Hi, I need you to design a small remote-controlled firefighting robot on tracks, with a water monitor on top. We'd sell it to fire services for tunnels, car parks and warehouses, where they don't want to send people in. The water comes through a hose that it pulls behind it. Two people have to lift it out of the truck, so 60 kg with its handset is the limit. It has to fit within 1,100 x 600 x 850 mm, nozzle level or raised. I expect about 150 a year. Please aim for a build cost near €9,000, because small brigades buy from their own budget.

The monitor should pass 20 L/s at 8 bar, from a straight jet to a wide fog, and aim over at least 60° sideways and from level to 60° up. The robot mustn't be shoved back or tipped by its own jet. If the radio drops out or someone hits the stop, it must stand still and the water must be off within 10 s, with the nozzle staying where it points. Our hose couplings have a G1 1/2 female thread, so give them a male one at the back.

It should do at least 0.9 m/s, climb 30° and get over a charged 70 mm hose. With the monitor off it should carry 20 kg of kit, and it should also be able to drag 50 kg. I want two hours of driving from a 24 V battery. It works in air up to 40 °C, in heat radiating from the fire, and under falling water and dirt, so IP65 please. Crews will service it with ordinary tools. They need to get at the battery and the electronics without taking the water pipes apart.

## Design

Positions are in mm: x across, front toward −y, z up from the floor.

**What the brief turns into**

- Jet: 20 L/s leaving at about 30 m/s pushes back with 20 × 30 = 600 N; I use 620 N. Without losses, 8 bar gives 40 m/s and 800 N, which is the structural load.
- Slope: 64 kg × 9.81 × sin 30° = 314 N along the ramp.
- Lifting: 300 N on one handle.
- Dragging: 500 N at the hose coupling.

**1. The jet is stronger than the robot is heavy**

On a wet, smooth floor I count on a grip of 0.25. Holding 620 N level by weight alone would take 620 / (0.25 × 9.81) = 253 kg. A smaller nozzle would give up the 20 L/s. So a motorised DN40 ball valve sits in the feed pipe, and the controller opens it only as far as the aim and the ground allow. Thrust goes with flow squared, so a level jet gets about 10 L/s on a wet floor and 14 L/s on rough ground. On rough ground all 20 L/s are free from 37° up.

Level and panned fully aside on rough ground, the roll moment is 314 N × sin 35° × 0.49 m = 88 N m. With its centre midway between the tracks, the weight holds 628 N × 0.228 m = 143 N m.

The valve breaks away at 40 N m at most, and its actuator gives 55. Capacitors in the actuator shut the valve in 5 s when supply or signal fails.

**2. Tracks outside a narrow welded hull**

The hull is 284 wide, with 80 mm tracks at ±196. The battery, pipe and electronics stack up along the middle. Each track runs on a front sprocket, a rear idler and five rollers on fixed axles. Sprung rollers would ride better, but they add arms, pivots and cost at 1 m/s.

Hull and cover are S235 sheet, 2 to 4 mm, laser-cut, folded, tabbed and welded. Aluminium would weigh a third as much for the same thickness, but it costs more to buy and weld. The cost aim decided for steel; the weight limit forbids it. The lid and battery hatch, which crews lift by hand, are 5052 aluminium.

**3. Drive for the ramp**

The ramp needs 314 N × 0.060 m / 2 = 9.4 N m per track before rolling drag. A 400 W servo motor (1.27 N m) through 18:1 at 94 % gives 21.5 N m, 43 at peak. At 167 rpm, 19 teeth of 19.84 mm make 1.05 m/s. Spring brakes hold the robot when power goes.

The shaft runs in two 6005 bearings 44 apart, in a housing that reaches into the sprocket. The outer bearing carries 84/44 = 1.9 times the track load. A housing that stopped at the hull would lengthen that overhang.

**4. Water up through the turning axes**

A pipe of 48.3 runs along the hull, turns up through the deck and ends in a flange. Above it the pan swivel turns on two pairs of 61810 bearings round a 38 mm bore.

For tilt, a feed from one side would push the hub sideways with 0.8 MPa × π/4 × 47² = 1.4 kN. Two branches feed it from both sides, so the thrusts cancel in the hub, which ties the two journals together. Up to the tilt hub the waterway is 304 stainless; hub, neck and nozzle barrel are 6061. They should be hard-anodised against the water, which the model doesn't specify yet.

**5. The aim holds without power**

Both axes use the same 60:1 worm drive. Its lead angle is 4.8°, against a friction angle near 7° for greased bronze on steel, so it locks without a brake. The motor's 1 N m × 60 × 0.4 gives 24 N m. Tilting a 3 kg nozzle, even with its centre 0.14 m out, takes 4 N m plus seal drag. Metal stops stand 2° beyond the working range. With only 70° of pan, a hanging cable loop replaces a slip ring.

**6. One nozzle for jet and fog**

Water leaves through a 700 mm² ring between barrel and baffle. A sleeve slides 20 mm over the mouth: drawn back it leaves a fog cone, pushed out it straightens the jet. Its 300 N actuator pushes 56 off the axis. With guides 90 apart and a friction of 0.25, 2 × 0.25 × 56/90 = 31 % is lost, which leaves 207 N.

**7. Heat, water and access**

Two spray nozzles on the deck wet the robot. They hang on the same valve, so a stop ends them too. Cover and lid close straight down on foam: at the hull's rim, 6 mm in a gap of 4. The lid lifts over the sprayers without opening a water joint. The battery leaves through the belly with the robot on its side, and plugs itself in when pushed home.

**Bought parts**

Servo gearmotors and dual driver, worm-drive gearmotors, nozzle actuator, valve and actuator, 24 V 45 Ah battery, radio, camera, lamps, bearings, seals, sprayers and hose coupling.

**Cables**

- Battery, 60 A fuse, contactor and servo driver are joined by 10 mm² leads.
- The stop button cuts the control supply, and with it the contactor and the monitor's drives.
- One 12-core lead loops from the deck to the shroud; both monitor motors and the nozzle actuator unplug.

**Making, at 150 a year**

- Sheet parts: laser and press brake, no tools of their own. The cover's screw holes are drilled after welding, marked from the hull.
- Shafts, bearing housings, swivels, nozzle: turned, then milled where needed.
- Tracks: chloroprene moulded on an aramid ply. The two lug rows are half a pitch apart, so the mould's halves can part between them.
- Shroud: two PC-ABS mouldings, 3 mm walls, 0.6° draft. These large shells earn their moulds.
- Nozzle cover and cap: sintered PA12, no mould.
- Worm wheels: hobbed bronze. Worms: turned 420 stainless with a hardened thread.

**Assembly**

1. Weld and coat the hull; fit the track drives.
2. Fit inner plates, wheels and sprockets. Slide the idlers forward, lay on the tracks, close with the outer plates, tension, then fit the guards.
3. Fit battery straps and dock, then the feed pipe with its valve, and pressure-test it.
4. Fit the electronics tray, cover, deck flange, lid and battery.
5. Build the monitor on a bench and bolt it to the flange.
6. Fit the shroud, nozzle and nozzle cover; pair the handset.

**Check against the brief**

- Size: met. 964 long from nozzle tip to coupling claws, 505 wide over the guard screws, about 730 high with the nozzle up.
- 60 kg: missed. Hull, pipe and covers 25, running gear 12, drives 8, battery 7, electrics and handset 3, monitor 10: 65 kg. An aluminium cover saves less than 3 kg, so the hull must be aluminium too: at the same thickness two thirds of their 12 kg of steel go, which leaves an estimated 57 kg. The 3 kg to spare must also cover any thicker sheet, the higher sprockets and the valve circuit, so the mass must be summed again with them. The valve rule needs new sums, and so does the hull's strength, above all where the drives bear on its sides, close to welds that soften aluminium.
- 20 L/s at 8 bar: missed at low aim. By the rule in decision 1, a straight jet gets it from 37° up on rough ground, but only from 62° up on a wet, smooth floor. With the aluminium hull, at 56 kg without the handset, these become 40° and 64°. The buyer must say whether that is enough. Flow and fog to be tested.
- Aim: met, 70° sideways in all, and from level to 70° up.
- Not moved by the jet: missed as long as one fault in the firmware can tip the robot; the rest is to be tested, above all on wet floors. The sums hold only with the valve rule, which the controller's firmware must enforce. If that fails, full thrust can tip the robot: 620 N × sin 35° × 0.49 m = 174 N m against 143, or against 549 N × 0.228 m = 125 N m with the aluminium hull. When the pressure behind the valve is too high for aim and sleeve, a separate circuit must cut the control supply, as the stop button does: that also stops the nozzle, which could drop to level before the valve has shut. The circuit's sensors and speed are still to be worked out.
- After a stop or a lost link: water off in 5 s by the actuator's rating, while brakes hold the tracks and worms the aim; to be tested.
- G1 1/2 male: met.
- Speed: met, 1.05 m/s.
- 30° ramp: motors suffice; the ground must grip with 0.58. To be tested.
- 70 mm hose: missed; the front axle is only 68 up. Climbing a hose met 19° below it takes a grip of at least tan (71° / 2) = 0.71, more than the ramp asks, so the front sprocket must sit higher, and the cross member make room for its motor.
- 20 kg carried: missed; it goes on the monitor's flange, but the basket for it is still to be designed. 50 kg dragged: to be tested; the motors can pull 717 N, but the tracks' grip must be at least 0.8 times the load's friction, and 50 / 56 = 0.89 times with the aluminium hull.
- Two hours: not shown, because the average of 410 W is assumed and must be measured. With it, 24 × 45 / 410 W = 2.6 h, and 2.1 h when cold or ageing has taken a fifth. A pack of 34 Ah would end at 1.99 h, with no reserve. To be tested.
- IP65, 40 °C and radiant heat: to be tested. The sprayers don't cool the robot while the valve is shut. How long shells, tracks and battery then stand the fire's heat must be worked out; if that is too short, the sprayers need a valve of their own. Cooled by 45 °C air alone, the monitor's motor bridges might reach an estimated 145 °C of 150, which leaves no room for the fire's heat. So a soft pad, 40 x 60 and 6 thick, leads their heat from the board into the tray. How warm they then run is to be measured.
- Service access: met for battery and electronics, through lid and hatch; the lid lifts off with the monitor facing forward. Both open with a hex key. The nozzle's lock ring turns with one too: its holes, 4.8 wide and 5 deep, take a 4 mm key as a lever, where narrow, shallow ones would need a pin spanner.
- €9,000: not costed. Few moulds and one worm drive used twice serve it; the aluminium hull doesn't, and must be priced first.

Other weak spots:

- The worm wheels run open in grease and will wear, and no clutch protects them if the nozzle is driven into a wall. Their wear needs an endurance run, and the teeth must be calculated for that blow or get a slipping clutch.
- The tilt bearings may cock by an estimated 9.8′ of the 10′ allowed, with every tolerance at its end. That is too close for an estimate: the tolerances on the journals' line must be tightened.
- The deck round its two front screws needs a proof load at 800 N.
- A hard rebound of the battery against its straps needs a drop test.
- A little leak water stays in the hatch, which lies 3 below the hull floor. It can reach 1 above the battery's underside, so the hatch needs a drain or the pack a watertight case.

**Open points**

The model that follows has none of these changes yet.

- Before release: aluminium hull and cover, valve circuit, front sprocket, load basket, hard-anodising, the journals' tolerances, a hatch drain or watertight battery case, the sums for worm teeth and the fire's heat, the buyer's answer.

design.py (build123d, millimetres) builds the pieces and their assembly, and ends with product, the parts list, where each made piece names the folder of its shop programs. Its other words: bodies: what moves as one, the first standing still; joins: how the copies of a body hold; joints: a tree, each at 0 in the pose drawn; stops: copies that meet at the end of a range; couples: gears, screws, belts and cables; rolls: how it runs on the floor; cables: drawn only; order: each copy with the way it comes from, and how far; show: about six seconds of the product at work; along: threaded on before the wire is fixed; carries: the load of its use; yearly: how many are made in a year; spec: the ratings, loads, sizes and flows of such a product; drives: what moves each axis; tools: tool points with their payload. Part 1 of 5:

FILE: design.py
"""Portable tracked firefighting robot with an electric water monitor.

x runs across (the robot's left side is +x), the nose points to -y, the origin lies on the floor between sprocket and idler."""
from functools import cache
from math import acos, asin, atan, atan2, cos, degrees, hypot, pi, radians, sin, tan

from build123d import *


X, Y, Z = Vector(1, 0, 0), Vector(0, 1, 0), Vector(0, 0, 1)
SIDES = (1, -1)  # left, right
PITCH = {3: 0.5, 4: 0.7, 5: 0.8, 6: 1, 8: 1.25, 10: 1.5, 12: 1.75}
CLEAR = {3: 3.4, 4: 4.5, 5: 5.5, 6: 6.6, 8: 9}
WASHERS = {4: (9, 4.3, 0, 0.8), 8: (16, 8.4, 0, 1.6)}  # ISO 7089
THIN, THICK = 2, 3  # the usual sheet thicknesses
BEND_R = 3
EDGE_BREAK = 0.3  # on the cut edges of plates and covers that a hand meets; drawn square
SHUT_OFF = 3  # degrees from the pull, where the halves of a mould shut on each other
# Bearings are tight on their shafts (k5; j5 under the thin 61810, which have C3 clearance), drawn at their nominal size
SLIP = 0.02  # in metal housings their outer rings slide (H7): the seats are this much over size, the smallest half as much

# ---------------------------------------------------------------- pose
PAN_POSE, TILT_POSE = -34, 6
PAN_END, TILT_END, OVERRUN = 35, 70, 2  # the controller keeps to these ends; the metal stops stand OVERRUN beyond them
# With the valve open the jet pushes back with F = 620 N at 0.8 MPa (20 litres a second), and with 350 N in full fog: more than the robot holds at a low aim.
# So the valve is opened only as far as keeps F (cos tilt - k sin tilt) under k x weight at the full 0.8 MPa. It closes before the nozzle is lowered or made straight,
# and opens only afterwards; so a rise of the supply needs no answer, and the transmitter behind the valve only checks it, and shuts it on a fault.
# k is 0.25, for a wet, smooth floor that grips with 0.3: any aim is free, with 10 litres a second in a level jet and 13 in fog. Facing up a ramp, the operator takes its slope off k.
# On rough ground that grips with 0.6 he may choose 0.5: 14 litres a second level, and all 20 from 37 deg up. The worst moments are then 90 N m of roll against the weight's 140, and 157 of pitch against 253.
# The stop button, a blown fuse, a flat pack or a lost radio link takes the actuator's supply or signal away, and it shuts the water in 5 s; worms and screw hold the aim meanwhile.
FOG, STRAIGHT = -7, 13  # the ends of the pattern sleeve's stroke

# ---------------------------------------------------------------- running gear
WHEELBASE, AXLE_Z, TRACK_X = 616, 68, 196
SPROCKET_Y, IDLER_Y = -WHEELBASE / 2, WHEELBASE / 2
TRACK_W, TRACK_T, TRACK_PITCHES, WHEEL_D = 80, 5, 81, 116
CORD_W, CORD_T, CORD_COVER = 76, 0.8, 1.6  # the ply that carries the track's pull lies buried, and runs under the lugs
CORD_R = WHEEL_D / 2 + CORD_COVER + CORD_T / 2  # on this line the track's pitch is 19.86, the sprocket's 19.84
PEG_D, PEG_EVERY = 2, 9  # the mould's pegs centre the ply by its edges, at every ninth rib
RIB_W, RIB_H, RIB_FOOT, RIB_TOP = 64, 5, 7, 4
LUG_W, LUG_H, LUG_FOOT, LUG_TOP = 15, 7, 7, 4.5
ROLLER_D, ROLLER_W = 58, 48
LOW_Z, HIGH_Z = AXLE_Z - (WHEEL_D - ROLLER_D) / 2, AXLE_Z + (WHEEL_D - ROLLER_D) / 2
ROLLER_YZ = [(-158, LOW_Z), (-5, LOW_Z), (148, LOW_Z), (-108, HIGH_Z), (95, HIGH_Z)]
AXLE_L, PLATE_T = 74, 4
PLATE_IN, PLATE_OUT = TRACK_X - AXLE_L / 2 - PLATE_T, TRACK_X + AXLE_L / 2 + PLATE_T
TENSION_TRAVEL, FITTING_TRAVEL, ACCESS_D = 14, 23, 14  # without its adjuster blocks the idler slides so far forward that the lugs pass over the wheels
LUG_ROOM = 4  # between the lugs and the plates' tails, with the idler set fully forward
PLATE_TAIL = IDLER_Y - TENSION_TRAVEL / 2 + WHEEL_D / 2 - LUG_H - LUG_ROOM
PLATE_OUTLINE = [(-182, 24, 11), (-82, 33, 200), (-5, 22, 60), (72, 33, 200), (148, 22, 60), (235, 36, 200), (PLATE_TAIL, 36, 30),
                 (PLATE_TAIL, 99, 30), (180, 99, 200), (95, 114, 60), (-5, 101, 300), (-116, 113, 14)]
FRAME_BOLT_YZ = [(-62, 92), (-82, 50), (50, 92), (72, 50), (185, 70)]
SPARE_HOLE_YZ = [(202, 88), (241, 47), (100, 47), (-4, 83), (-108, 49)]
NOSE_SLOT = ((-121, 79), (-134, 64))
ADJUSTER_Y, ADJUSTER_SPAN, ADJUSTER_SIZE = 282, 24, (12, 36, 12)
SPANNER_Y, SPANNER_WINDOW = 267, (16, 28)  # to reach the tension screws
GUARD_X, GUARD_TOP, GUARD_FOOT, GUARD_L, GUARD_BOLT_Z, GUARD_SPARE_Z, GUARD_R = 249, 152, 36, 100, 45, 92, 6
SPROCKET_X, SPROCKET_W, SPROCKET_RECESS, SPROCKET_HUB, SPROCKET_TEETH = 158, 76, 14, 30, 19
SPROCKET_FLOOR = SPROCKET_RECESS + SPROCKET_HUB
POCKET_D, POCKET_PCD, POCKET_L, POCKETS = 24, 66, 26, 6  # they lighten the sprocket from behind
NOTCH_W, NOTCH_L, NOTCH_ROOT = 9.5, 14, 49.5  # the full drum between the notches carries the cord, and guides the track by its lugs

# Turned pieces: (outside, inside), each a row of (diameter, from, to) along the axis; two diameters make a cone.
WHEEL_BORE = [(27.92, -22, -14), (24, -14, 14), (27.92, 14, 22)]  # press seats for two 6001 bearings, which shut the land in between them
ROLLER = [(ROLLER_D, -ROLLER_W / 2, ROLLER_W / 2)], [(46, -24, -22), *WHEEL_BORE, (46, 22, 24)]
IDLER = [(WHEEL_D, -ROLLER_W / 2, ROLLER_W / 2)], [(96, -24, -22), *WHEEL_BORE, (96, 22, 24)]
AXLE = [(12, -AXLE_L / 2, -14), (15, -14, 14), (12, 14, AXLE_L / 2)], []
AXLE_SPACER = [(16, WHEEL_BORE[2][2], AXLE_L / 2)], [(12.2, WHEEL_BORE[2][2], AXLE_L / 2)]
AXLE_TAPS = [(6, (0, 0, s * AXLE_L / 2), (0, 0, -s), 17) for s in SIDES]
SPROCKET = [(WHEEL_D, 0, SPROCKET_W)], [(92, 0, SPROCKET_RECESS), (20, SPROCKET_RECESS, SPROCKET_FLOOR), ((64, 86), SPROCKET_FLOOR, SPROCKET_W)]

# ---------------------------------------------------------------- hull and covers
HULL_IN = 139
HULL_OUT = HULL_IN + THICK
# Every seal lies flat and is closed straight down. Its closed-cell foam is squeezed by a third; bonded washers keep the gaps of hatch and lid, so that the screws clamp metal
GASKET_T, GASKET_GAP, WASHER_D = 1.5, 1, 10  # hatch
SEAL_T, SEAL_GAP, SEAL_W, LID_WASHER_D = 3, 2, 9, 15  # lid
RIM_SEAL_T, RIM_GAP, RIM_SEAL_W = 6, 4, 10  # cover; a millimetre either way leaves it squeezed by 17 to 50 %
CLINCH_HOLE = {4: 5.4, 5: 6.4}
# Hull and cover are tabbed together, and welded in jigs. The cover drops over the hull with room for what welding pulls, and slotted shims fill what is left at each screw;
# its screw holes are drilled after welding, marked from the hull while it is clamped down on the cross member's ears
COVER_PLAY, COVER_HOLE, COVER_SHIM_W = 2, 6, 14
TAB_L, TAB_PLAY = 20, 0.2  # the tabs are welded over and ground flush
BELLY_TAB_Y, CROSS_TAB_Z, DECK_TAB_Y, LEDGE_TAB_Y = (-250, -10, 190), 135, (-232, -140, 40, 205), (-320, -170, -15, 100)
COVER_IN = HULL_OUT + COVER_PLAY
COVER_OUT = COVER_IN + THICK
LID_IN = COVER_OUT - THIN  # the raised deck is a lid, screwed down by four ears
BELLY_Z, RIM_Z, SKIRT_Z, DECK_Z, RAISED_Z = 33, 158, 134, 218, 302
NOSE_Y, STEP_Y, SLOPE_Y, TAIL_Y, SLOPE = -365, -105, 122, 235, 38
BOW_Y, STERN_Y, RAMP_Y = NOSE_Y + THIN + COVER_PLAY, TAIL_Y - THICK, 166
FLOOR_Z, TRANSOM_Z, LID_Z = BELLY_Z + THIN, DECK_Z - THIN - RIM_GAP, DECK_Z + SEAL_GAP
SLOPE_FOOT_Z = LID_Z + THIN * (1 + cos(radians(SLOPE)))
WINDOW_HALF, WINDOW_Y, WINDOW_R = 133, (-91, 212), 8  # in the deck under the lid
LID_SCREWS, LID_EAR_W = [(s * x, y) for x, y in ((22, STEP_Y - 9), (80, TAIL_Y + 7)) for s in SIDES], 18
RIM_PATH = [(BOW_Y, RIM_Z), (RAMP_Y, RIM_Z), (RAMP_Y + TRANSOM_Z - RIM_Z, TRANSOM_Z), (STERN_Y, TRANSOM_Z)]  # the hull's top edge
# Folded strips: the corners (y, z) of one face; the metal lies to the left of the way.
HULL_PATH = [(BOW_Y, RIM_Z), (BOW_Y, SKIRT_Z), (-345, BELLY_Z), (STERN_Y, BELLY_Z), (STERN_Y, TRANSOM_Z)]  # lower bow
FRONT_PATH = [(LID_SCREWS[-1][1] + LID_EAR_W / 2, DECK_Z), (-292, DECK_Z), (NOSE_Y, 168), (NOSE_Y, SKIRT_Z)]
REAR_PATH = [(SLOPE_Y + (RAISED_Z - SLOPE_FOOT_Z) / tan(radians(SLOPE)), SLOPE_FOOT_Z), (SLOPE_Y, RAISED_Z), (STEP_Y, RAISED_Z), (STEP_Y, LID_Z + THIN)]
COVER_SCREWS = [(y, 146) for y in (-330, -204, -140, -34, 72, 178)]
DECK_SCREWS = [(s * 93, -198) for s in SIDES]
HANDLE_Y, HANDLE_SPAN, HANDLE_Z, HANDLE_D, HANDLE_REACH, HANDLE_R = (-98, 82), 158, 198, 14, 55, 20
HANDLE_FEET = [y + s * HANDLE_SPAN / 2 for y in HANDLE_Y for s in (-1, 1)]
HANDLE_TAPS = [(8, (s * HANDLE_SPAN / 2, 0, 0), (0, 1, 0), 16) for s in SIDES]
BAR_Y, BAR_Z, BAR_L, BAR_SPAN = 10, 174, 276, 230
GROMMET_HOLE, BAR_OUTLET, BAR_RECESS = 10, (5.8, 6), (15, 3)  # each bar's outlet stretches a grommet, which lies in a recess of its back
LAMP_Y, LAMP_Z, LAMP_SPAN, LAMP_LEAD_Y = -258, 204, 36, -206
PANEL_DOWN, STOP_X, BUTTON_X, GAUGE_X, GAUGE_HOLE = 84, 100, 58, -78, (56, 22)  # on the rear slope
GLAND_XZ, SOCKET_XZ, VENT_XZ, ANTENNA_XZ = (54, 242), (108, 95), (108, 62), (120, 186)
ANTENNA_FOOT, ANTENNA_GROOVE = (15, 4), (11.8, 7.8, 1.15)  # its O-ring is squeezed by 23 %
DRAIN_XY, M12_HOLE = (0, -125), 12.3  # what a joint weeps runs out of the belly
DRAIN_STEM, DRAIN_INLET, DRAIN_BORE, DRAIN_SLOT = (12, 10), 4, 5, (3.5, 2)  # the plug's inlets lie at floor level, behind the slots of its nut
CROSS_Y, CROSS_FOOT_Z, CROSS_LIP, CROSS_EAR, CROSS_EAR_X = -173, 104, 22, 35, (26, 106)
CROSS_T, RAIL_W, RAIL_TOP = 4, 18, RIM_Z - 3

# ---------------------------------------------------------------- track drives
DRIVE_FACE_X, DRIVE_PCD, HOUSING_SQUARE = 103, 70, 60
HOUSING_L, HUB_SEAT = HULL_IN - DRIVE_FACE_X, SPROCKET_X + SPROCKET_RECESS - DRIVE_FACE_X
DRIVE_BOLTS = [(DRIVE_PCD / 2 * cos(radians(a)), DRIVE_PCD / 2 * sin(radians(a))) for a in (45, 135, 225, 315)]
# Along the shaft, 0 is the gearbox's face. Seats for two 6005 bearings and a 25 x 37 x 7 lip seal. The housing's nose reaches into the sprocket,
# so that the outer bearing takes 1.9 times the track's load: 2.4 kN at the peak torque.
DRIVE_BEARING_Z, DRIVE_BEARING_W = (3, 47), 12
DRIVE_FLOAT, LIP_SEAL_W = 0.5, 7  # the pair floats between the gearbox's spigot and the seat's floor: 0.2 to 0.8 with all lengths at their limits
DRIVE_SEAT_END, LIP_SEAL_Z = DRIVE_BEARING_Z[1] + DRIVE_BEARING_W + DRIVE_FLOAT, HUB_SEAT - 1 - LIP_SEAL_W
BEARING_HOUSING = ([(86, 0, HOUSING_L), (56, HOUSING_L, HUB_SEAT - 1)],
                   [(47 + SLIP, 0, DRIVE_SEAT_END), (34, DRIVE_SEAT_END, LIP_SEAL_Z), (37, LIP_SEAL_Z, HUB_SEAT - 1)])
SHAFT_END, SHAFT_COLLAR = HUB_SEAT + SPROCKET_HUB - 1, (DRIVE_BEARING_Z[0] + DRIVE_BEARING_W, DRIVE_BEARING_Z[1])
DRIVE_SHAFT = [(13.97, -40, 2), (25, 2, SHAFT_COLLAR[0]), (30, *SHAFT_COLLAR), (25, SHAFT_COLLAR[1], HUB_SEAT), (19.98, HUB_SEAT, SHAFT_END)], []
DRIVE_SHAFT_TAP = (8, (0, 0, SHAFT_END), (0, 0, -1), 17)
# Keys DIN 6885 A in gearbox and sprocket: the shaft's radius, the place along it, the width, and the depths in shaft and hub
KEY_L, KEYS = 25, [(7, -20, 5, 3, 2.3), (10, (HUB_SEAT + SHAFT_END) / 2, 6, 3.5, 2.8)]
FRAME_SPACER = [(20, 0, PLATE_IN - HULL_OUT)], [(CLEAR[8], 0, PLATE_IN - HULL_OUT)]
GUARD_SPACER_L, GUARD_STUD_L, GUARD_SOCKET_L = GUARD_X - THIN - PLATE_OUT, 14, 7

# ---------------------------------------------------------------- battery and electrics
BATTERY_SIZE, BATTERY_Y, PAD_T = (170, 270, 100), 60, 3
# The pack is charged in place. It is changed through the belly with the robot on its side: pushed home, it plugs itself into the dock on the front strap.
HATCH_Y, HATCH_OPENING, HATCH_R, HATCH_SIZE, HATCH_TOP = BATTERY_Y, (172, 274), 5, (216, 320), BELLY_Z - GASKET_GAP
DOCK_XY, DOCK_NOSE, DOCK_STUD_X, DOCK_FOOT_T, DOCK_H = (44, -62), (28, 14, 12), (34, 50), 3, 18
GRIP_POCKET, GRIP_BAR = (110, 76, 30), (16, 8)
HATCH_SCREWS = [*[(s * 98, HATCH_Y + v) for s in SIDES for v in (-148, -36, 36, 148)], *[(0, HATCH_Y + s * 148) for s in SIDES]]
BATTERY_Z = HATCH_TOP + PAD_T - 1  # the pads under and over the pack are squeezed by 1
STRAP_Y, STRAP_W, STRAP_STUD_X = (-30, 120), 30, 103
POST_X, POST_L = (65, -35), 80  # the tray's right posts stand between the pipe and the valve's actuator
STRAP_IN, STRAP_UNDER = BATTERY_SIZE[0] / 2 + 0.5, BATTERY_Z + BATTERY_SIZE[2] + PAD_T - 1
STRAP_PATH = [(-115, FLOOR_Z), (-STRAP_IN, FLOOR_Z), (-STRAP_IN, STRAP_UNDER), (STRAP_IN, STRAP_UNDER), (STRAP_IN, FLOOR_Z), (115, FLOOR_Z)]
TRAY_SIZE, TRAY_T, TRAY_Y, TRAY_Z = (240, 178), 4, sum(STRAP_Y) / 2, STRAP_UNDER + THIN + POST_L
TRAY_TOP = TRAY_Z + TRAY_T
BOARD_XY, BOARD_SIZE, BOARD_T, BOARD_LIFT = (23, 37), (74, 110), 1.6, 10
HEAT_PAD = (40, 60)  # under the board's three motor bridges; it fills the gap to the tray and leads their heat there
BOARD_HOLES = [(i * 32, j * 50) for i in SIDES for j in SIDES]
DRIVER_XY, DRIVER_HOLES = (-68, 45), [(i * 36, j * 59) for i in SIDES for j in SIDES]
FUSE_XY, FUSE_HOLES = (92, 6), [(0, j * 24) for j in SIDES]
CONTACTOR_XY, CONTACTOR_HOLES = (92, 78), [(0, j * 28) for j in SIDES]
RADIO_XY, RADIO_HOLES = (21, 114), [(i * 30, 0) for i in SIDES]
PANEL_PLUG_XY, PANEL_PLUG_HOLES, PANEL_PLUG_H = (96, 124), [(i * 17, 0) for i in SIDES], 26
TRAY_UNITS = (DRIVER_XY, DRIVER_HOLES), (FUSE_XY, FUSE_HOLES), (CONTACTOR_XY, CONTACTOR_HOLES), (RADIO_XY, RADIO_HOLES), (PANEL_PLUG_XY, PANEL_PLUG_HOLES)
TRAY_TAPS = [(x + u, y + v) for (x, y), holes in TRAY_UNITS for u, v in holes]

# ---------------------------------------------------------------- feed pipe
PAN_Y, PIPE_Z, PIPE_D, PIPE_WALL, ELBOW_R, ELBOW_WALL = -232, 172, 48.3, 2.6, 38, 3.7  # DN40 pipe, short-radius elbow
PIPE_FROM, PIPE_TO = PAN_Y + ELBOW_R, 271
# The shut-off valve is welded in between inlet pipe and feed pipe, under the tray; its stem looks to the right
VALVE_Y, VALVE_L, VALVE_D, VALVE_BORE, BALL_D, VALVE_STEM_D, VALVE_NECK_D = 72, 120, 66, 38, 59, 20, 32
VALVE_PAD, VALVE_PAD_T, VALVE_PAD_W, VALVE_TRAVEL = 50, 9, 50, 90
VALVE_PCD, VALVE_PILOT_D, VALVE_PILOT_L, VALVE_SQUARE, VALVE_SQUARE_L = 50, 35, 3, 14, 14  # ISO 5211 F05
VALVE_BOLTS = [tuple(X.rotate(Axis.Z, a) * VALVE_PCD / 2)[:2] for a in range(45, 360, 90)]
VALVE_TAPS = [(6, (x, y, VALVE_PAD), (0, 0, -1), VALVE_PAD_T) for x, y in VALVE_BOLTS]
VALVE_DRIVE_BOX, VALVE_DRIVE_FOOT, VALVE_COUPLING_D = ((-31, 43), (-55, 115), (0, 68)), 8, 28
VALVE_OUTLET, VALVE_OUTLET_L = (VALVE_DRIVE_BOX[0][1], 78, 50), 8
G_D, G_PITCH, G_LENGTH, NIPPLE_L = 47.8, 2.309, 22, 47  # G1 1/2
NIPPLE = [(G_D, 0, NIPPLE_L - G_LENGTH - 5), (44.5, NIPPLE_L - G_LENGTH - 5, NIPPLE_L - G_LENGTH), (G_D, NIPPLE_L - G_LENGTH, NIPPLE_L)], [(39, 0, NIPPLE_L)]
# The deck flange is tightened onto the riser's shoulder, which sets the gasket's squeeze. Both threads are timed on gauges, so that any flange stands square on any riser
# within the degree that its bolts' play takes up: the riser is tacked with the jig's master flange tight on it, and each flange is drilled tight on a master riser
RISER_D, RISER_LAND = 53, 26
RISER = [(RISER_D, 0, RISER_LAND), (44.5, RISER_LAND, RISER_LAND + 4), (G_D, RISER_LAND + 4, NIPPLE_L)], NIPPLE[1]
LUG_SIZE, LUG_T, LUG_BOLTS = (110, 58), 6, [(i * 42, j * 18) for i in SIDES for j in SIDES]
PORT_D, PORT_PITCH, PORT_DRILL, PORT_L = 13.16, 1.337, 11.8, 12  # G1/4
# The pressure transmitter's socket, behind the valve as the water goes: ISO 1179-1, with a sealing face of d23 that stands 25 from the weld
GAUGE_PORT_Y, GAUGE_PORT_X, GAUGE_HOLE_D, GAUGE_STEM_L, GAUGE_PORT_D, GAUGE_PORT_L = -10, 20, 18, 15, 24, 30
SPRAYER_X, SPRAYER_Y, SPRAY_TUBE_D, SPRAY_TUBE_WALL, SPRAY_TUBE_R, SPRAY_TUBE_START = 108, -66, 12, 2, 30, 21.5
# Each sprayer screws into a boss that is welded on its tube and stands out through the lid: no water joint is opened with the lid, and one that weeps, weeps outside
# The bosses are welded last, in a jig on the pipe's lugs. Each may stand 3.3 aside in its hole, and 1 high or low on its foam
BOSS_D, BOSS_T, BOSS_AF, BOSS_L, BOSS_SOCKET, BOSS_HOLE = 44, 4, 22, 29, 6, 32
BOSS_SEAL_T, BOSS_SEAL_GAP, BOSS_SEAL_BORE = 8, 6, 26
BOSS_Z = RAISED_Z - THIN - BOSS_SEAL_GAP - BOSS_T
SPRAY_TUBE_TOP = BOSS_Z + BOSS_SOCKET
SPRAYER_BOSS = [(BOSS_D, 0, BOSS_T), (26, BOSS_T, BOSS_L)], []
SPRAYER_AF, SPRAYER_HEX, SPRAYER_TIP = 14, 6, 23
FLANGE_D, FLANGE_PCD, FLANGE_Z, FLANGE_T, FLANGE_RECESS = 148, 116, 262, 15, 5
# The flanges meet metal to metal; the monitor's spigot squeezes the gasket by a fifth onto the riser's end, so that the thread stays dry.
FLANGE_GASKET, FLANGE_GASKET_T, SPIGOT_L = (40, 58), 3, 2.6
FLANGE_BOLTS = [(FLANGE_PCD / 2 * cos(radians(a)), FLANGE_PCD / 2 * sin(radians(a))) for a in range(0, 360, 60)]  # square to the hull
BASE_BOLTS = [tuple(Vector(spot).rotate(Axis.Z, -PAN_POSE))[:2] for spot in FLANGE_BOLTS]  # the same, as the monitor sees them
FLANGE_HUB, FLANGE_SEAT = (68, -38), PIPE_Z + ELBOW_R + RISER_LAND - FLANGE_Z
DECK_FLANGE = [(*FLANGE_HUB, -FLANGE_T), (FLANGE_D, -FLANGE_T, 0)], [(RISER_D + 0.1, FLANGE_HUB[1], FLANGE_SEAT), (G_D, FLANGE_SEAT, -FLANGE_RECESS), (60, -FLANGE_RECESS, 0)]
FLANGE_LOCKS = [(6, tuple(out * FLANGE_HUB[0] / 2 + Z * (FLANGE_SEAT - 6)), tuple(-out), 8.5) for out in (X.rotate(Axis.Z, a) for a in range(0, 360, 120))]  # cup points, on the plain land
RISER_HOLE, RISER_SEAL_D, RISER_SEAL_BORE = 56, 68, 51

# ---------------------------------------------------------------- monitor; z as on the robot, y from the pan axis
MANIFOLD_Z, BRANCH_SPAN, BRANCH_LEAN = 382, 128, 32
TILT_Y, TILT_Z = -BRANCH_SPAN * sin(radians(BRANCH_LEAN)), MANIFOLD_Z + BRANCH_SPAN * cos(radians(BRANCH_LEAN))
BRANCH_D, BRANCH_WALL, BRANCH_START, BRANCH_LEG, BRANCH_FOOT_LEG = 38, 2, 22, 60, 49
WATERWAY, SWIVEL_OD, CAP_PCD = 38, 84, 74
SWIVEL_BORE, SWIVEL_SEAT, SWIVEL_W = 50, 65, 7  # bearing 61810
CAP_BOLTS = [(CAP_PCD / 2 * cos(radians(a)), CAP_PCD / 2 * sin(radians(a))) for a in range(0, 360, 90)]
CLIP_T, CLIP_GROOVE, CLIP_LUG, CLIP_LAND, CLIP_ROOM, CLIP_ROOM_L = 2, 2.15, 6.9, 4.5, 62, 7.5  # circlip DIN 471 50 x 2, whose lugs sweep d60.8
SEAL_BORE, NOSE_D, RING_BACK = 47, 46.7, 14.35  # the nose has 0.15 a side, and the jet moves it by 0.04; from the bearing back to the O-ring's middle
LEAD_IN, LEAD_IN_L, WEEP_D, WEEP_BACK = 2, 3, 3, 4  # a cone leads each O-ring into its bore; what passes a ring runs out before the bearing


def swivel_nose(z, groove):
    """The wet end of a swivel below a bearing's seat at z: O-ring groove, land and circlip groove, whose loaded flank lies at groove."""
    return [(NOSE_D, z - 19, z - 16), (43, z - 16, z - 12.7), (NOSE_D, z - 12.7, groove - CLIP_LAND), (SWIVEL_BORE, groove - CLIP_LAND, groove), (47, groove, groove + CLIP_GROOVE)]


def swivel_bore(z):
    """The bore round that nose: sealing face, lead-in and room for the circlip."""
    mouth = z - CLIP_ROOM_L
    return [(SEAL_BORE, z - 20, mouth - LEAD_IN_L), ((SEAL_BORE, SEAL_BORE + LEAD_IN), mouth - LEAD_IN_L, mouth), (CLIP_ROOM, mouth, z)]


BASE_Z, BASE_T, BASE_TOP = FLANGE_Z, 9, 326
PAN_BEARING_Z = [z + k * SWIVEL_W for z in (283, BASE_TOP - 2 - 2 * SWIVEL_W) for k in range(2)]  # two pairs: 2.7 kN on the most loaded, of 5.5 kN static
GREASE_Z, WHEEL_SPIGOT = 301, 1.9  # the wheels leave the outer rings 0.1 of end float
PAN_BASE = ([(59.9, BASE_Z - SPIGOT_L, BASE_Z), (FLANGE_D, BASE_Z, BASE_Z + BASE_T), (SWIVEL_OD, BASE_Z + BASE_T, BASE_TOP)],
            [(FLANGE_GASKET[0], BASE_Z - SPIGOT_L, BASE_Z + 1), *swivel_bore(PAN_BEARING_Z[0]), (SWIVEL_SEAT + SLIP, PAN_BEARING_Z[0], BASE_TOP)])
MANIFOLD_X, MANIFOLD_Y, MANIFOLD_H, SPINDLE_SOCKET = 32, 33, 32, 4  # half sizes of the block
SPINDLE_TOP = MANIFOLD_Z - MANIFOLD_H
PAN_SPINDLE = ([*swivel_nose(PAN_BEARING_Z[0], PAN_BEARING_Z[0] - CLIP_GROOVE), (SWIVEL_BORE, PAN_BEARING_Z[0], BASE_TOP - 2), (55, BASE_TOP - 2, SPINDLE_TOP), (49.9, SPINDLE_TOP, SPINDLE_TOP + SPINDLE_SOCKET - 0.5)],
               [(WATERWAY, PAN_BEARING_Z[0] - 19, SPINDLE_TOP + SPINDLE_SOCKET - 0.5)])
SPACER_L = PAN_BEARING_Z[2] - PAN_BEARING_Z[1] - SWIVEL_W
BEARING_SPACER = [(55, 0, SPACER_L)], [(50.2, 0, SPACER_L)]
# The outer rings' spacer is faced to the inner one's length; its groove and holes let the grease in.
OUTER_SPACER = [(SWIVEL_SEAT - 0.1, 0, 3), (63, 3, SPACER_L - 3), (SWIVEL_SEAT - 0.1, SPACER_L - 3, SPACER_L)], [(60, 0, SPACER_L)]
OUTER_SPACER_HOLES = [(3, (0, s * SWIVEL_SEAT / 2, SPACER_L / 2), (0, -s, 0), 4) for s in SIDES]
HUB_HALF, HUB_FLAT, TILT_BEARING_X, JOURNAL_END = 50, 30, 41, 68
# The water pushes the journals apart, and the hub ties them together: circlips, bearings, wheel and cap bear on each other without play.
JOURNAL_SHOULDER = HUB_HALF - WHEEL_SPIGOT
JOURNAL_GROOVE = JOURNAL_SHOULDER - SWIVEL_W - CLIP_T
JOURNAL = ([*swivel_nose(TILT_BEARING_X, JOURNAL_GROOVE), (SWIVEL_BORE, JOURNAL_GROOVE + CLIP_GROOVE, JOURNAL_SHOULDER), (55, JOURNAL_SHOULDER, JOURNAL_END)],
           [(BRANCH_D + 0.2, BRANCH_START, JOURNAL_END)])
HUB_FLOAT = 0.5  # the bearing under the wheel locates the hub; that under the cap has this much room inward for a narrow yoke, and the cap draws a wide one in
HUB_END, HUB_FREE_END = ([*swivel_bore(TILT_BEARING_X)[:2], (CLIP_ROOM, TILT_BEARING_X - CLIP_ROOM_L, floor), (SWIVEL_SEAT + SLIP, floor, HUB_HALF)] for floor in (TILT_BEARING_X, TILT_BEARING_X - HUB_FLOAT))
TILT_HUB = [(SWIVEL_OD, -HUB_HALF, HUB_HALF)], [*[(d[::-1] if isinstance(d, tuple) else d, -b, -a) for d, a, b in HUB_FREE_END[::-1]], (40, -HUB_END[0][1], HUB_END[0][1]), *HUB_END]
CAP_T, CAP_SPIGOT = 6, WHEEL_SPIGOT
BEARING_CAP = [(SWIVEL_SEAT - 0.12, -CAP_SPIGOT, 0), (SWIVEL_OD, 0, CAP_T)], [(60, -CAP_SPIGOT, CAP_T)]
BRANCH_FLANGE, BRANCH_FLANGE_T, BRANCH_BOLTS = 60, 6, [(i * 23, j * 23) for i in SIDES for j in SIDES]
# Each welded branch is held by its journal while its flange is faced and its dowel holes are reamed, so that both journals come into line on the manifold.
BRANCH_STOCK, DOWEL_D, DOWEL_L, BRANCH_DOWELS = 2, 4, 12, [(s * 11, s * 25) for s in SIDES]
BRANCH_RING_D, BRANCH_RING_DEPTH, MANIFOLD_INLET = 46, 2, 37
MANIFOLD_DOWELS = [((s * MANIFOLD_X, u, s * v), (-s, 0, 0)) for s in SIDES for u, v in BRANCH_DOWELS]
POST_AT_X, SHROUD_POST_L, UPPER_POST_RISE = 78, 27, 22
SHROUD_POST = [(12, 0, SHROUD_POST_L)], []
SHROUD_POST_TAP = (4, (0, 0, SHROUD_POST_L), (0, 0, -1), 11)
PLATE_BOLTS = [(i * 10, j * 22) for i in SIDES for j in SIDES]
MANIFOLD_TAPS = [*[(5, (s * MANIFOLD_X, y, z), (-s, 0, 0), 11) for s in SIDES for y, z in BRANCH_BOLTS],
                 *[(5, (x, MANIFOLD_Y, z), (0, -1, 0), 9) for x, z in PLATE_BOLTS]]

# Worm drive, the same on pan and tilt: 60 : 1, one start, self-locking. The worm's thread is induction hardened, and the pair runs open in waterproof grease.
# The bronze wheel is hobbed across, and its throat is then shaved into the flanks by a serrated copy of the worm. So the worm bears along lines 6.5 long:
# with all the load on one tooth, 190 MPa in service, 380 at the rated torque and 530 when it stalls. The throat is only 0.2 deep, and the root stays straight
# Dowels keep the centres within 0.05, of the 0.2 at which the flanks would meet.
MODULE, WHEEL_TEETH, WHEEL_FACE, PRESSURE_ANGLE, BACKLASH, FLANK_PLAY, SHAVED = 1.5, 60, 12, 20, 0.06, 0.08, 0.2
WORM_PITCH_D, WORM_HALF, WORM_CENTRES = 18, 13, 54.2
LEAD_ANGLE = degrees(atan(MODULE / WORM_PITCH_D))
WORM_LEAD = pi * MODULE / cos(radians(LEAD_ANGLE))
WHEEL_PITCH_R = MODULE * WHEEL_TEETH / 2 / cos(radians(LEAD_ANGLE))
WORM_D, WORM_ROOT_D = WORM_PITCH_D + 2 * MODULE, WORM_PITCH_D - 2.5 * MODULE
WORM_ROOT_W = WORM_LEAD / 2 + BACKLASH - 2.5 * MODULE * tan(radians(PRESSURE_ANGLE))
WHEEL_ROOT_R, SHAVER_R = WHEEL_PITCH_R - 1.25 * MODULE, WORM_D / 2 + 0.2
WHEEL_BLANK = [(SWIVEL_SEAT - SLIP, -WHEEL_SPIGOT, 0), (2 * (WHEEL_PITCH_R + MODULE), 0, WHEEL_FACE)], [(60, -WHEEL_SPIGOT, WHEEL_FACE)]
WORM_SPAN, WORM_END = 25, 31  # half lengths: between and over its two 6901 bearings
WORM_NECK = 14
WORM_FULL = WORM_HALF - (WORM_D - WORM_NECK) / 2  # beyond it the thread's ends are chamfered to the root
WORM = ([(12, -WORM_END, -WORM_SPAN), (WORM_NECK, -WORM_SPAN, -WORM_HALF), ((WORM_NECK, WORM_D), -WORM_HALF, -WORM_FULL), (WORM_D, -WORM_FULL, WORM_FULL),
         ((WORM_D, WORM_NECK), WORM_FULL, WORM_HALF), (WORM_NECK, WORM_HALF, WORM_SPAN), (12, WORM_SPAN, WORM_END)], [])
WORM_SOCKET_D, WORM_SOCKET_L, WORM_SET_Z = 8, 17, -20.5
WORM_SHIM_T, WORM_FLOAT = 0.5, 0.05  # the shim under the motor is chosen, from 0.2 to 0.8, to leave this end float
WORM_MOUTH = WORM_END + WORM_FLOAT + WORM_SHIM_T
WORM_BOX = (-14, 22), (-WORM_MOUTH, MANIFOLD_Y), (-18, 19)
WORM_SPINE, WORM_SEAT, WORM_LIP = 12, 24 + SLIP / 2, 19
MOTOR_BOLTS = [(i * 10, j * 14.5) for i in SIDES for j in SIDES]
STAY_T, STAY_WINDOW, STAY_BOLTS, STAY_DOWELS = 6, 16, (-19, 0, 19), (-9.5, 9.5)
STAY_SEAT, STAY_SEAT_FROM = 1, 39  # the housing's seat, milled after welding
STAY_OUTLINE = [(2, -36, 5), (33, -36, 3), (36, -26, 3), (79, -26, 5), (79, 26, 5), (2, 26, 5)]
# End stops: the heads of two M6 screws in each wheel meet a post on the yoke, with 1.3 kN at the peak torque. Pan and tilt have the same travel.
STOP_R, STOP_POST_D, STOP_POST_L, STOP_HEAD, STOP_MID, PAN_WHEEL_TURN = CAP_PCD / 2, 12, 9, 10, -10, 270
STOP_POST = [(STOP_POST_D, 0, STOP_POST_L)], []
STOP_HALF = PAN_END + OVERRUN + 2 * degrees(asin((STOP_POST_D + STOP_HEAD) / 4 / STOP_R))
WHEEL_TAPS = [(6, tuple(X.rotate(Axis.Z, STOP_MID + s * STOP_HALF) * STOP_R + Z * WHEEL_FACE), (0, 0, -1), WHEEL_FACE) for s in SIDES]
PAN_STOP, TILT_STOP = (X.rotate(Axis.Z, a) * STOP_R for a in (PAN_WHEEL_TURN + STOP_MID + PAN_POSE, STOP_MID - TILT_END / 2))
SPINE_MID = (WORM_SPINE + WORM_BOX[0][1]) / 2
WORM_BOX_TAPS = [*[(3, (x, y, z), (0, way, 0), 8) for x, z in MOTOR_BOLTS for y, way in ((-WORM_MOUTH, 1), (MANIFOLD_Y, -1))],
                 *[(5, (SPINE_MID, y, WORM_BOX[2][1]), (0, 0, -1), 9) for y in STAY_BOLTS]]
# The worm drives' dowels are tight in manifold and housings. The drive plate slides off them; those in the stay stand out, to be drawn.
WORM_DOWEL_L, WORM_DOWEL_IN, PLATE_DOWELS, BOX_DOWELS = 16, 6, [(s * 20, 0) for s in SIDES], [(SPINE_MID, s * 8) for s in SIDES]
DOWEL_SLOT_L = 5  # the pan housing's lower dowel stands in an upright slot of the drive plate: both dowels set the worm's centres, and their distance may stray by 0.5
MANIFOLD_BACK_DOWELS = [(DOWEL_D, (x, MANIFOLD_Y, z), (0, -1, 0), WORM_DOWEL_IN + 1) for x, z in PLATE_DOWELS]
WORM_BOX_DOWELS = [*[(DOWEL_D, (x, MANIFOLD_Y, z), (0, -1, 0), WORM_DOWEL_IN + 1) for x, z in BOX_DOWELS],
                   *[(DOWEL_D, (SPINE_MID, y, WORM_BOX[2][1]), (0, 0, -1), WORM_DOWEL_IN + 1) for y in STAY_DOWELS]]
PAN_WHEEL_Z, TILT_WHEEL_X = BASE_TOP + WHEEL_FACE / 2, HUB_HALF + WHEEL_FACE / 2
DRIVE_PLATE_T, SHELL_BOLTS = 10, [(s * 42, 362) for s in SIDES]
DRIVE_PLATE = [(-54, 348, 4), (38, 348, 4), (38, 314, 3), (78, 314, 3), (78, 351, 4), (20, 414, 8), (-20, 414, 8), (-54, 374, 4)]
BASE_TAPS = [(4, (x, y, BASE_TOP), (0, 0, -1), 9) for x, y in CAP_BOLTS]
BASE_REAR = Y.rotate(Axis.Z, -PAN_POSE)
GREASE_TAP = (6, tuple(BASE_REAR * SWIVEL_OD / 2 + Z * GREASE_Z), tuple(-BASE_REAR), 10)  # the grease between the pairs keeps water out
BASE_WEEP = (WEEP_D, tuple(BASE_REAR * SWIVEL_OD / 2 + Z * (PAN_BEARING_Z[0] - WEEP_BACK)), tuple(-BASE_REAR), 13)
HUB_DOWN = -Y.rotate(Axis.Z, TILT_END / 2)  # the weep holes lie between two screws, and point straight down at half tilt
HUB_WEEPS = [(WEEP_D, tuple(HUB_DOWN * SWIVEL_OD / 2 + Z * s * (TILT_BEARING_X - WEEP_BACK)), tuple(-HUB_DOWN), 13) for s in SIDES]
NECK_FLANGE, NECK_BOLTS, NECK_PILOT, NECK_SEAT = 58, [(i * 23, j * 23) for i in SIDES for j in SIDES], 44, 4.1
HUB_TAPS = [(4, (x, y, s * HUB_HALF), (0, 0, -s), 9) for x, y in CAP_BOLTS for s in SIDES]
HUB_FLAT_TAPS = [(4, (-HUB_FLAT, y, z), (1, 0, 0), 9) for y, z in NECK_BOLTS]

# ---------------------------------------------------------------- nozzle; z along the jet from the tilt axis, y up
NECK_T, BARREL_FROM, NOZZLE_THREAD, NOZZLE_PITCH = 6, 58, 48, 1.5  # M48 x 1.5
# The barrel is turned upright on its thread, up to 0.75 from where it is drawn, and the lock ring is tightened against it; both threads are greased.
LOCK_RING_D, LOCK_RING_T = 60, 7
LOCK_RING = [(LOCK_RING_D, 0, LOCK_RING_T)], [(NOZZLE_THREAD, 0, LOCK_RING_T)]
LOCK_RING_HOLES = [(4.8, tuple(out * LOCK_RING_D / 2 + Z * LOCK_RING_T / 2), tuple(-out), 5) for out in (X.rotate(Axis.Z, a) for a in range(0, 360, 60))]  # each takes a 4 mm hex key as a lever; 55 N at its end give 5 N m. Their floors are milled flat: a drill's point would break into the thread
NECK_THREAD, NECK_RING, NECK_END = (BARREL_FROM - LOCK_RING_T - 3, BARREL_FROM + 14), 82.5, 86
NECK = ([(NECK_PILOT - 0.05, HUB_FLAT - 2.5, HUB_FLAT), (80, HUB_FLAT, HUB_FLAT + NECK_T), (52, HUB_FLAT + NECK_T, NECK_THREAD[0] - 3), (45, NECK_THREAD[0] - 3, NECK_THREAD[0]), (NOZZLE_THREAD, *NECK_THREAD),
         (44.9, NECK_THREAD[1], NECK_RING - 1.35), (42, NECK_RING - 1.35, NECK_RING + 1.35), (44.9, NECK_RING + 1.35, NECK_END)],
        [(WATERWAY, HUB_FLAT - 2.5, NECK_END)])
# The throat between mouth and baffle is 4.3 wide, 700 mm2: 20 litres a second at 30 m/s with 0.8 MPa at the inlet.
# The water leaves between cones of 49 and 63 deg. Drawn back behind the mouth, the sleeve lets it go as a fog of 2 x 56 deg; pushed out, it turns the water straight.
SPIDER_Z, SPIDER_T, MOUTH, MOUTH_CONE, BAFFLE_CONE = 176, 10, 214.5, 208.5, 209.5
# The sleeve rides on two acetal guide rings 90 apart, clear of the barrel: at a friction of 0.25 its offset push loses 31 % to them.
SLEEVE_BORE, BARREL_D, GUIDE_Z, GUIDE_SEAT, GUIDE_W, SLEEVE_RING_Z = 58, 57.6, (113, 203), 55, 5.6, 192
BARREL_GROOVES = [(d, z - wide / 2, z + wide / 2) for d, z, wide in ((GUIDE_SEAT, GUIDE_Z[0], GUIDE_W + 0.2), (53.7, SLEEVE_RING_Z, 3.3), (GUIDE_SEAT, GUIDE_Z[1], GUIDE_W + 0.2))]
BARREL = ([(80, BARREL_FROM, 70), (70, 70, 86), (BARREL_D, 86, BARREL_GROOVES[0][1]),
           *[step for groove, end in zip(BARREL_GROOVES, (BARREL_GROOVES[1][1], BARREL_GROOVES[2][1], MOUTH)) for step in (groove, (BARREL_D, groove[2], end))]],
          [(NOZZLE_THREAD, BARREL_FROM, 73), (49, 73, 77), ((46.6, 45), 77, 80), (45, 80, SPIDER_Z - 3), ((45, 44), SPIDER_Z - 3, SPIDER_Z - 1), (44, SPIDER_Z - 1, SPIDER_Z + SPIDER_T),
           (40, SPIDER_Z + SPIDER_T, MOUTH_CONE), ((40, 54), MOUTH_CONE, MOUTH)])
COVER_BOLT_Z, COVER_BOLT_WAYS = 64, [Vector(sin(radians(s * 40)), -cos(radians(40)), 0) for s in SIDES]
BARREL_TAPS = [(4, tuple(way * 40 + Z * COVER_BOLT_Z), tuple(-way), 9) for way in COVER_BOLT_WAYS]
SPIDER = [(44.08, 0, SPIDER_T)], []
SPIDER_HUB, SPIDER_RIM, SPIDER_SPOKE = 16, 40, 3
BAFFLE_FACE, TIP = 222, 250
BAFFLE = [(SPIDER_HUB, SPIDER_Z + SPIDER_T, BAFFLE_CONE), ((SPIDER_HUB, 49), BAFFLE_CONE, 218), (49, 218, 220.5), (44, 220.5, BAFFLE_FACE)], [(10.2, SPIDER_Z + SPIDER_T, BAFFLE_FACE)]
STEM_THREAD = (SPIDER_Z - 1, SPIDER_Z + SPIDER_T + 3)
STEM = [(10, *STEM_THREAD), (7.8, STEM_THREAD[1], STEM_THREAD[1] + 3), (10, STEM_THREAD[1] + 3, BAFFLE_FACE), (24, BAFFLE_FACE, 236), (20, 236, 238), (24, 238, TIP)], []  # its end is knurled; drawn smooth
FOG_Z, FOG_T, FOG_D = 208, 12, 80
SLEEVE_TAIL = 93.5
SLEEVE = ([(64, SLEEVE_TAIL, 150), (70, 150, FOG_Z), (66, FOG_Z, FOG_Z + FOG_T + 1)],
          [((SLEEVE_BORE + LEAD_IN, SLEEVE_BORE), SLEEVE_TAIL, SLEEVE_TAIL + LEAD_IN_L), (SLEEVE_BORE, SLEEVE_TAIL + LEAD_IN_L, FOG_Z + FOG_T + 1)])
COLLAR_Z, COLLAR_T, COLLAR_BORE, COLLAR_D = (78, 162), 12, 70, 78
EAR_GAP, EAR_W, EAR_TOP, PIN_H, CLAMP_H = 8, 20, 63, 56, 46

# ---------------------------------------------------------------- shroud and nozzle cover
SHELL = 3
SHROUD_HALF, SHROUD_FOOT_HALF, SHROUD_FOOT_Z, SHROUD_CREASE_Z = 196, 98, 308, 452
SHROUD_BACK, SHROUD_FRONT, SHROUD_THROAT, NOSE_R, EDGE_R, FOOT_R = 52, -59, -67, 53, 25, 8
SHOULDER_SLOPE, CHIN_SLOPE, THROAT_R, CREASE_R, SHOULDER_R = 38, 45, 45, 40, 30
HUMP_BACK_HALF, HUMP_FRONT_HALF, HUMP_SLOPE, HUMP_R, HUMP_TOE_R = 66, 122, 1, 33, 25
SEAM_PATH, SHELL_GAP = [(TILT_Y, 600), (TILT_Y, 516), (-44, 486), (-4, 452), (0, 430), (0, 260)], 0.8
DRAFT, DRAFT_FROM = 0.6, -20  # degrees; the y at which both shells have their full size
SLOT_HALF, SLOT_BACK, SLOT_FOOT, BASE_OPENING = 33, -24, 458, 94
SHOULDER_SCREW, SHOULDER_GRIP, SHROUD_SOCKET = (178, 533), 7, (84, 386)
HUMP_SCREW = (-124, 520)  # from behind, on the right shoulder
SHROUD_PORTS, SHROUD_PORT_D = [(0, 392), (-38, 486)], 16  # service ports in the back, shut by rubber plugs
RECESS_D, BOSS_WALL, REAR_GRIP = 8.5, 2.4, 4
TUBE_D, TUBE_BORE, BELL_D, BELL_BORE, BELL_FROM, BELL_TO = 86, 80.4, 92, 84, 206, 219
BOX_HALF, BOX_FRONT, BOX_TOP, BOX_SPLIT, BOX_R, BOX_TOE_R = 34, 192, 124, 72, 23, 5
BOX_BACK = [(BARREL_FROM, 45), (38, 85), (48, BOX_TOP)]
CAP_SCREW_Z, CAP_SCREW_H, CAP_GLAND_H, CAMERA_LEAD = (53, 164), 87, 103, (76, 48)
CAP_KNOB, CAP_KNOB_D, CAP_KNOB_L = (-6, 15), 9, 5  # on the cap's back, from its connector
CAMERA_X, CAMERA_H, CAMERA_SCREW_Z = 46, -3, (97, 190)
HANDSET_XY = (15, 40)


# ================================================================ sketches and features
def on(origin, z=Z, x=None):
    """A place: its origin and the ways of its z and x."""
    return Location(Plane(origin=origin, z_dir=z, x_dir=x))


def outline(corners):
    """A face from corners (u, v) or (u, v, radius)."""
    ends = []
    for before, corner, after in zip([corners[-1], *corners], corners, [*corners[1:], corners[0]]):
        at, r = Vector(*corner[:2]), corner[2] if len(corner) > 2 else 0
        back, ahead = (Vector(*before[:2]) - at).normalized(), (Vector(*after[:2]) - at).normalized()
        half = acos(max(-1, back.dot(ahead))) / 2
        ends.append((at + back * r / tan(half), at + (back + ahead).normalized() * (r / sin(half) - r), at + ahead * r / tan(half)) if r else (at,))
    edges = []
    for here, there in zip(ends, [*ends[1:], ends[0]]):
        if len(here) == 3:
            edges.append(Edge.make_three_point_arc(*here))
        edges.append(Edge.make_line(here[-1], there[0]))
    face = Face(Wire(edges))
    return face if face.normal_at().Z > 0 else -face


def turns(path):
    """The angle of each bend of a folded strip, positive toward the metal's side."""
    ways = [atan2(b[1] - a[1], b[0] - a[0]) for a, b in zip(path, path[1:])]
    return [(b - a + pi) % (2 * pi) - pi for a, b in zip(ways, ways[1:])]


def strip_face(path, t, r, depth=0):
    """The corners, with their radii, of the face of a folded strip that lies depth (0 or t) to the left of its path."""
    ways = [atan2(b[1] - a[1], b[0] - a[0]) for a, b in zip(path, path[1:])]
    corners = []
    for (u, v), way, turn in zip(path, [ways[0], *ways], [0, *turns(path), 0]):
        reach, radius = depth / cos(turn / 2), (r + t - depth if turn > 0 else r + depth) if turn else 0
        corners.append((u - reach * sin(way + turn / 2), v + reach * cos(way + turn / 2), radius))
    return corners


def folded(path, t=THIN, r=BEND_R):
    """The section of a folded strip, in the YZ plane."""
    return Plane.YZ * outline(strip_face(path, t, r) + strip_face(path, t, r, t)[::-1])


def contour(steps, inside=False, edge=0.4):
    """Points (radius, z) along turned steps; every corner that a turning tool passes is broken by edge."""
    sign = -1 if inside else 1
    points = [(d / 2, z) for size, a, b in steps for d, z in zip(size if isinstance(size, tuple) else (size, size), (a, b))]
    points = [p for k, p in enumerate(points) if k == 0 or p != points[k - 1]]
    ends = [(points[0][0] - 9 * sign, points[0][1]), *points, (points[-1][0] - 9 * sign, points[-1][1])]
    broken = []
    for k, (r, z) in enumerate(points):
        (r0, z0), (r1, z1) = ends[k], ends[k + 2]
        rising = z0 == z and r1 == r and sign * (r - r0) > 0 and all(sign * (r0 - p[0]) >= 0 for p in points[:k])
        falling = z1 == z and r0 == r and sign * (r - r1) > 0 and all(sign * (r1 - p[0]) >= 0 for p in points[k + 1:])
        if rising and abs(r - r0) > edge + 0.1:
            broken += [(r - sign * edge, z), (r, z + edge)]
        elif falling and abs(r - r1) > edge + 0.1:
            broken += [(r, z - edge), (r - sign * edge, z)]
        else:
            broken.append((r, z))
    return broken


def turned(outside, inside=(), edge=0.4):
    """The half section of a turned piece, in the XZ plane."""
    bore = contour(inside, True, edge) if inside else [(0, outside[0][1]), (0, outside[-1][2])]
    return Plane.XZ * outline(contour(outside, False, edge) + bore[::-1])


def rod(d, at, along, length, mode=Mode.ADD):
    with Locations(on(at, along)):
        Cylinder(d / 2, length, align=(Align.CENTER, Align.CENTER, Align.MIN), mode=mode)


def bore(d, at, along, depth):
    rod(d, at, along, depth, Mode.SUBTRACT)


def block(xs, ys, zs, mode=Mode.ADD):
    with Locations((min(xs), min(ys), min(zs))):
        Box(abs(xs[1] - xs[0]), abs(ys[1] - ys[0]), abs(zs[1] - zs[0]), align=Align.MIN, mode=mode)


def tap_drill_depth(size, depth):
    return depth + 2 * PITCH[size]


def tapped(holes):
    """Tapped holes (size, mouth, way, depth), each with its tapping drill's run-on."""
    for size, at, along, depth in holes:
        bore(size, at, along, depth)
        bore(size - PITCH[size], at, along, tap_drill_depth(size, depth))


def holes(d, spots):
    """Round holes in the open sketch."""
    with Locations(*spots):
        Circle(d / 2, mode=Mode.SUBTRACT)


@cache
def lathed(outside, inside=(), edge=0.4):
    """A plain ring or pin of a bought part."""
    with BuildPart() as piece:
        revolve(turned(list(outside), list(inside), edge), Axis.Z)
    return piece.part


def ring(outside, inside, z0, z1):
    return lathed(((outside, z0, z1),), ((inside, z0, z1),) if inside else (), 0.2)


# ================================================================ standard parts
HEADS = {"ISO4762": {3: (5.5, 3), 4: (7, 4), 5: (8.5, 5), 6: (10, 6), 8: (13, 8)}, "ISO7380": {3: (5.7, 1.65), 4: (7.6, 2.2), 5: (9.5, 2.75), 6: (10.5, 3.3)},
         "ISO4017": {5: (8, 3.5), 6: (10, 4), 8: (13, 5.3)}}
NUTS = {"ISO4035 M6": (6, 10, 3), "ISO4035 M12x1.5": (12, 18, 6),
        "ISO10511 M5": (5, 8, 6.2), "ISO10511 M6": (6, 10, 7), "ISO10511 M8": (8, 13, 9.2)}
BEARINGS = {"6001": (12, 17.1, 28, 8), "6005": (25, 32, 47, DRIVE_BEARING_W), "6901": (12, 15.8, 24, 6), "61810": (SWIVEL_BORE, 57, SWIVEL_SEAT, SWIVEL_W)}


def hexagon(af, z0, height, mode=Mode.ADD):
    corners = [(af / 2 / cos(pi / 6) * cos(k * pi / 3), af / 2 / cos(pi / 6) * sin(k * pi / 3)) for k in range(6)]
    extrude(Pos(0, 0, z0) * outline(corners), height, mode=mode)


@cache
def make_screw(name):
    standard, size = name.split(" M")
    d, length = map(int, size.split("x"))
    with BuildPart() as screw:
        rod(d, (0, 0, 0), -Z, length)
        if standard == "ISO4026":
            hexagon(d / 2, -d / 2, d / 2, Mode.SUBTRACT)
        elif standard == "ISO4017":
            hexagon(HEADS[standard][d][0], 0, HEADS[standard][d][1])
        else:
            head, high = HEADS[standard][d]
            crown = [(head / 2, high, 0.1 * d)] if standard == "ISO4762" else [(head / 2, 0.4 * high), (0.25 * head, high, 0.3 * d)]
            revolve(Plane.XZ * outline([(0, 0), (head / 2, 0), *crown, (0, high)]), Axis.Z)
            hexagon(0.6 * d, 0.45 * high, high, Mode.SUBTRACT)
    return screw.part


@cache
def make_nut(name):
    d, af, high = NUTS[name]
    with BuildPart() as nut:
        hexagon(af, 0, high * (0.75 if "10511" in name else 1))
        rod(0.93 * af, (0, 0, 0), Z, high)
        bore(d, (0, 0, 0), Z, high)
    return nut.part


def make_inner_ring(name):
    """With its balls as one bead, which keeps the outer ring on"""
    d, split, _, wide = BEARINGS[name]
    with BuildPart() as inner:
        rod(split, (0, 0, 0), Z, wide)
        with Locations((0, 0, wide / 2)):
            Torus(split / 2, wide / 8)
        bore(d, (0, 0, 0), Z, wide)
    return inner.part


def make_outer_ring(name):
    _, split, outside, wide = BEARINGS[name]
    with BuildPart() as outer:
        rod(outside, (0, 0, 0), Z, wide)
        with Locations((0, 0, wide / 2)):
            Torus(split / 2, wide / 8 + 0.1, mode=Mode.SUBTRACT)
        bore(split + 0.2, (0, 0, 0), Z, wide)
    return outer.part


@cache
def make_o_ring(inside, cord):
    with BuildPart() as o_ring:
        Torus((inside + cord) / 2, cord / 2)
    return o_ring.part
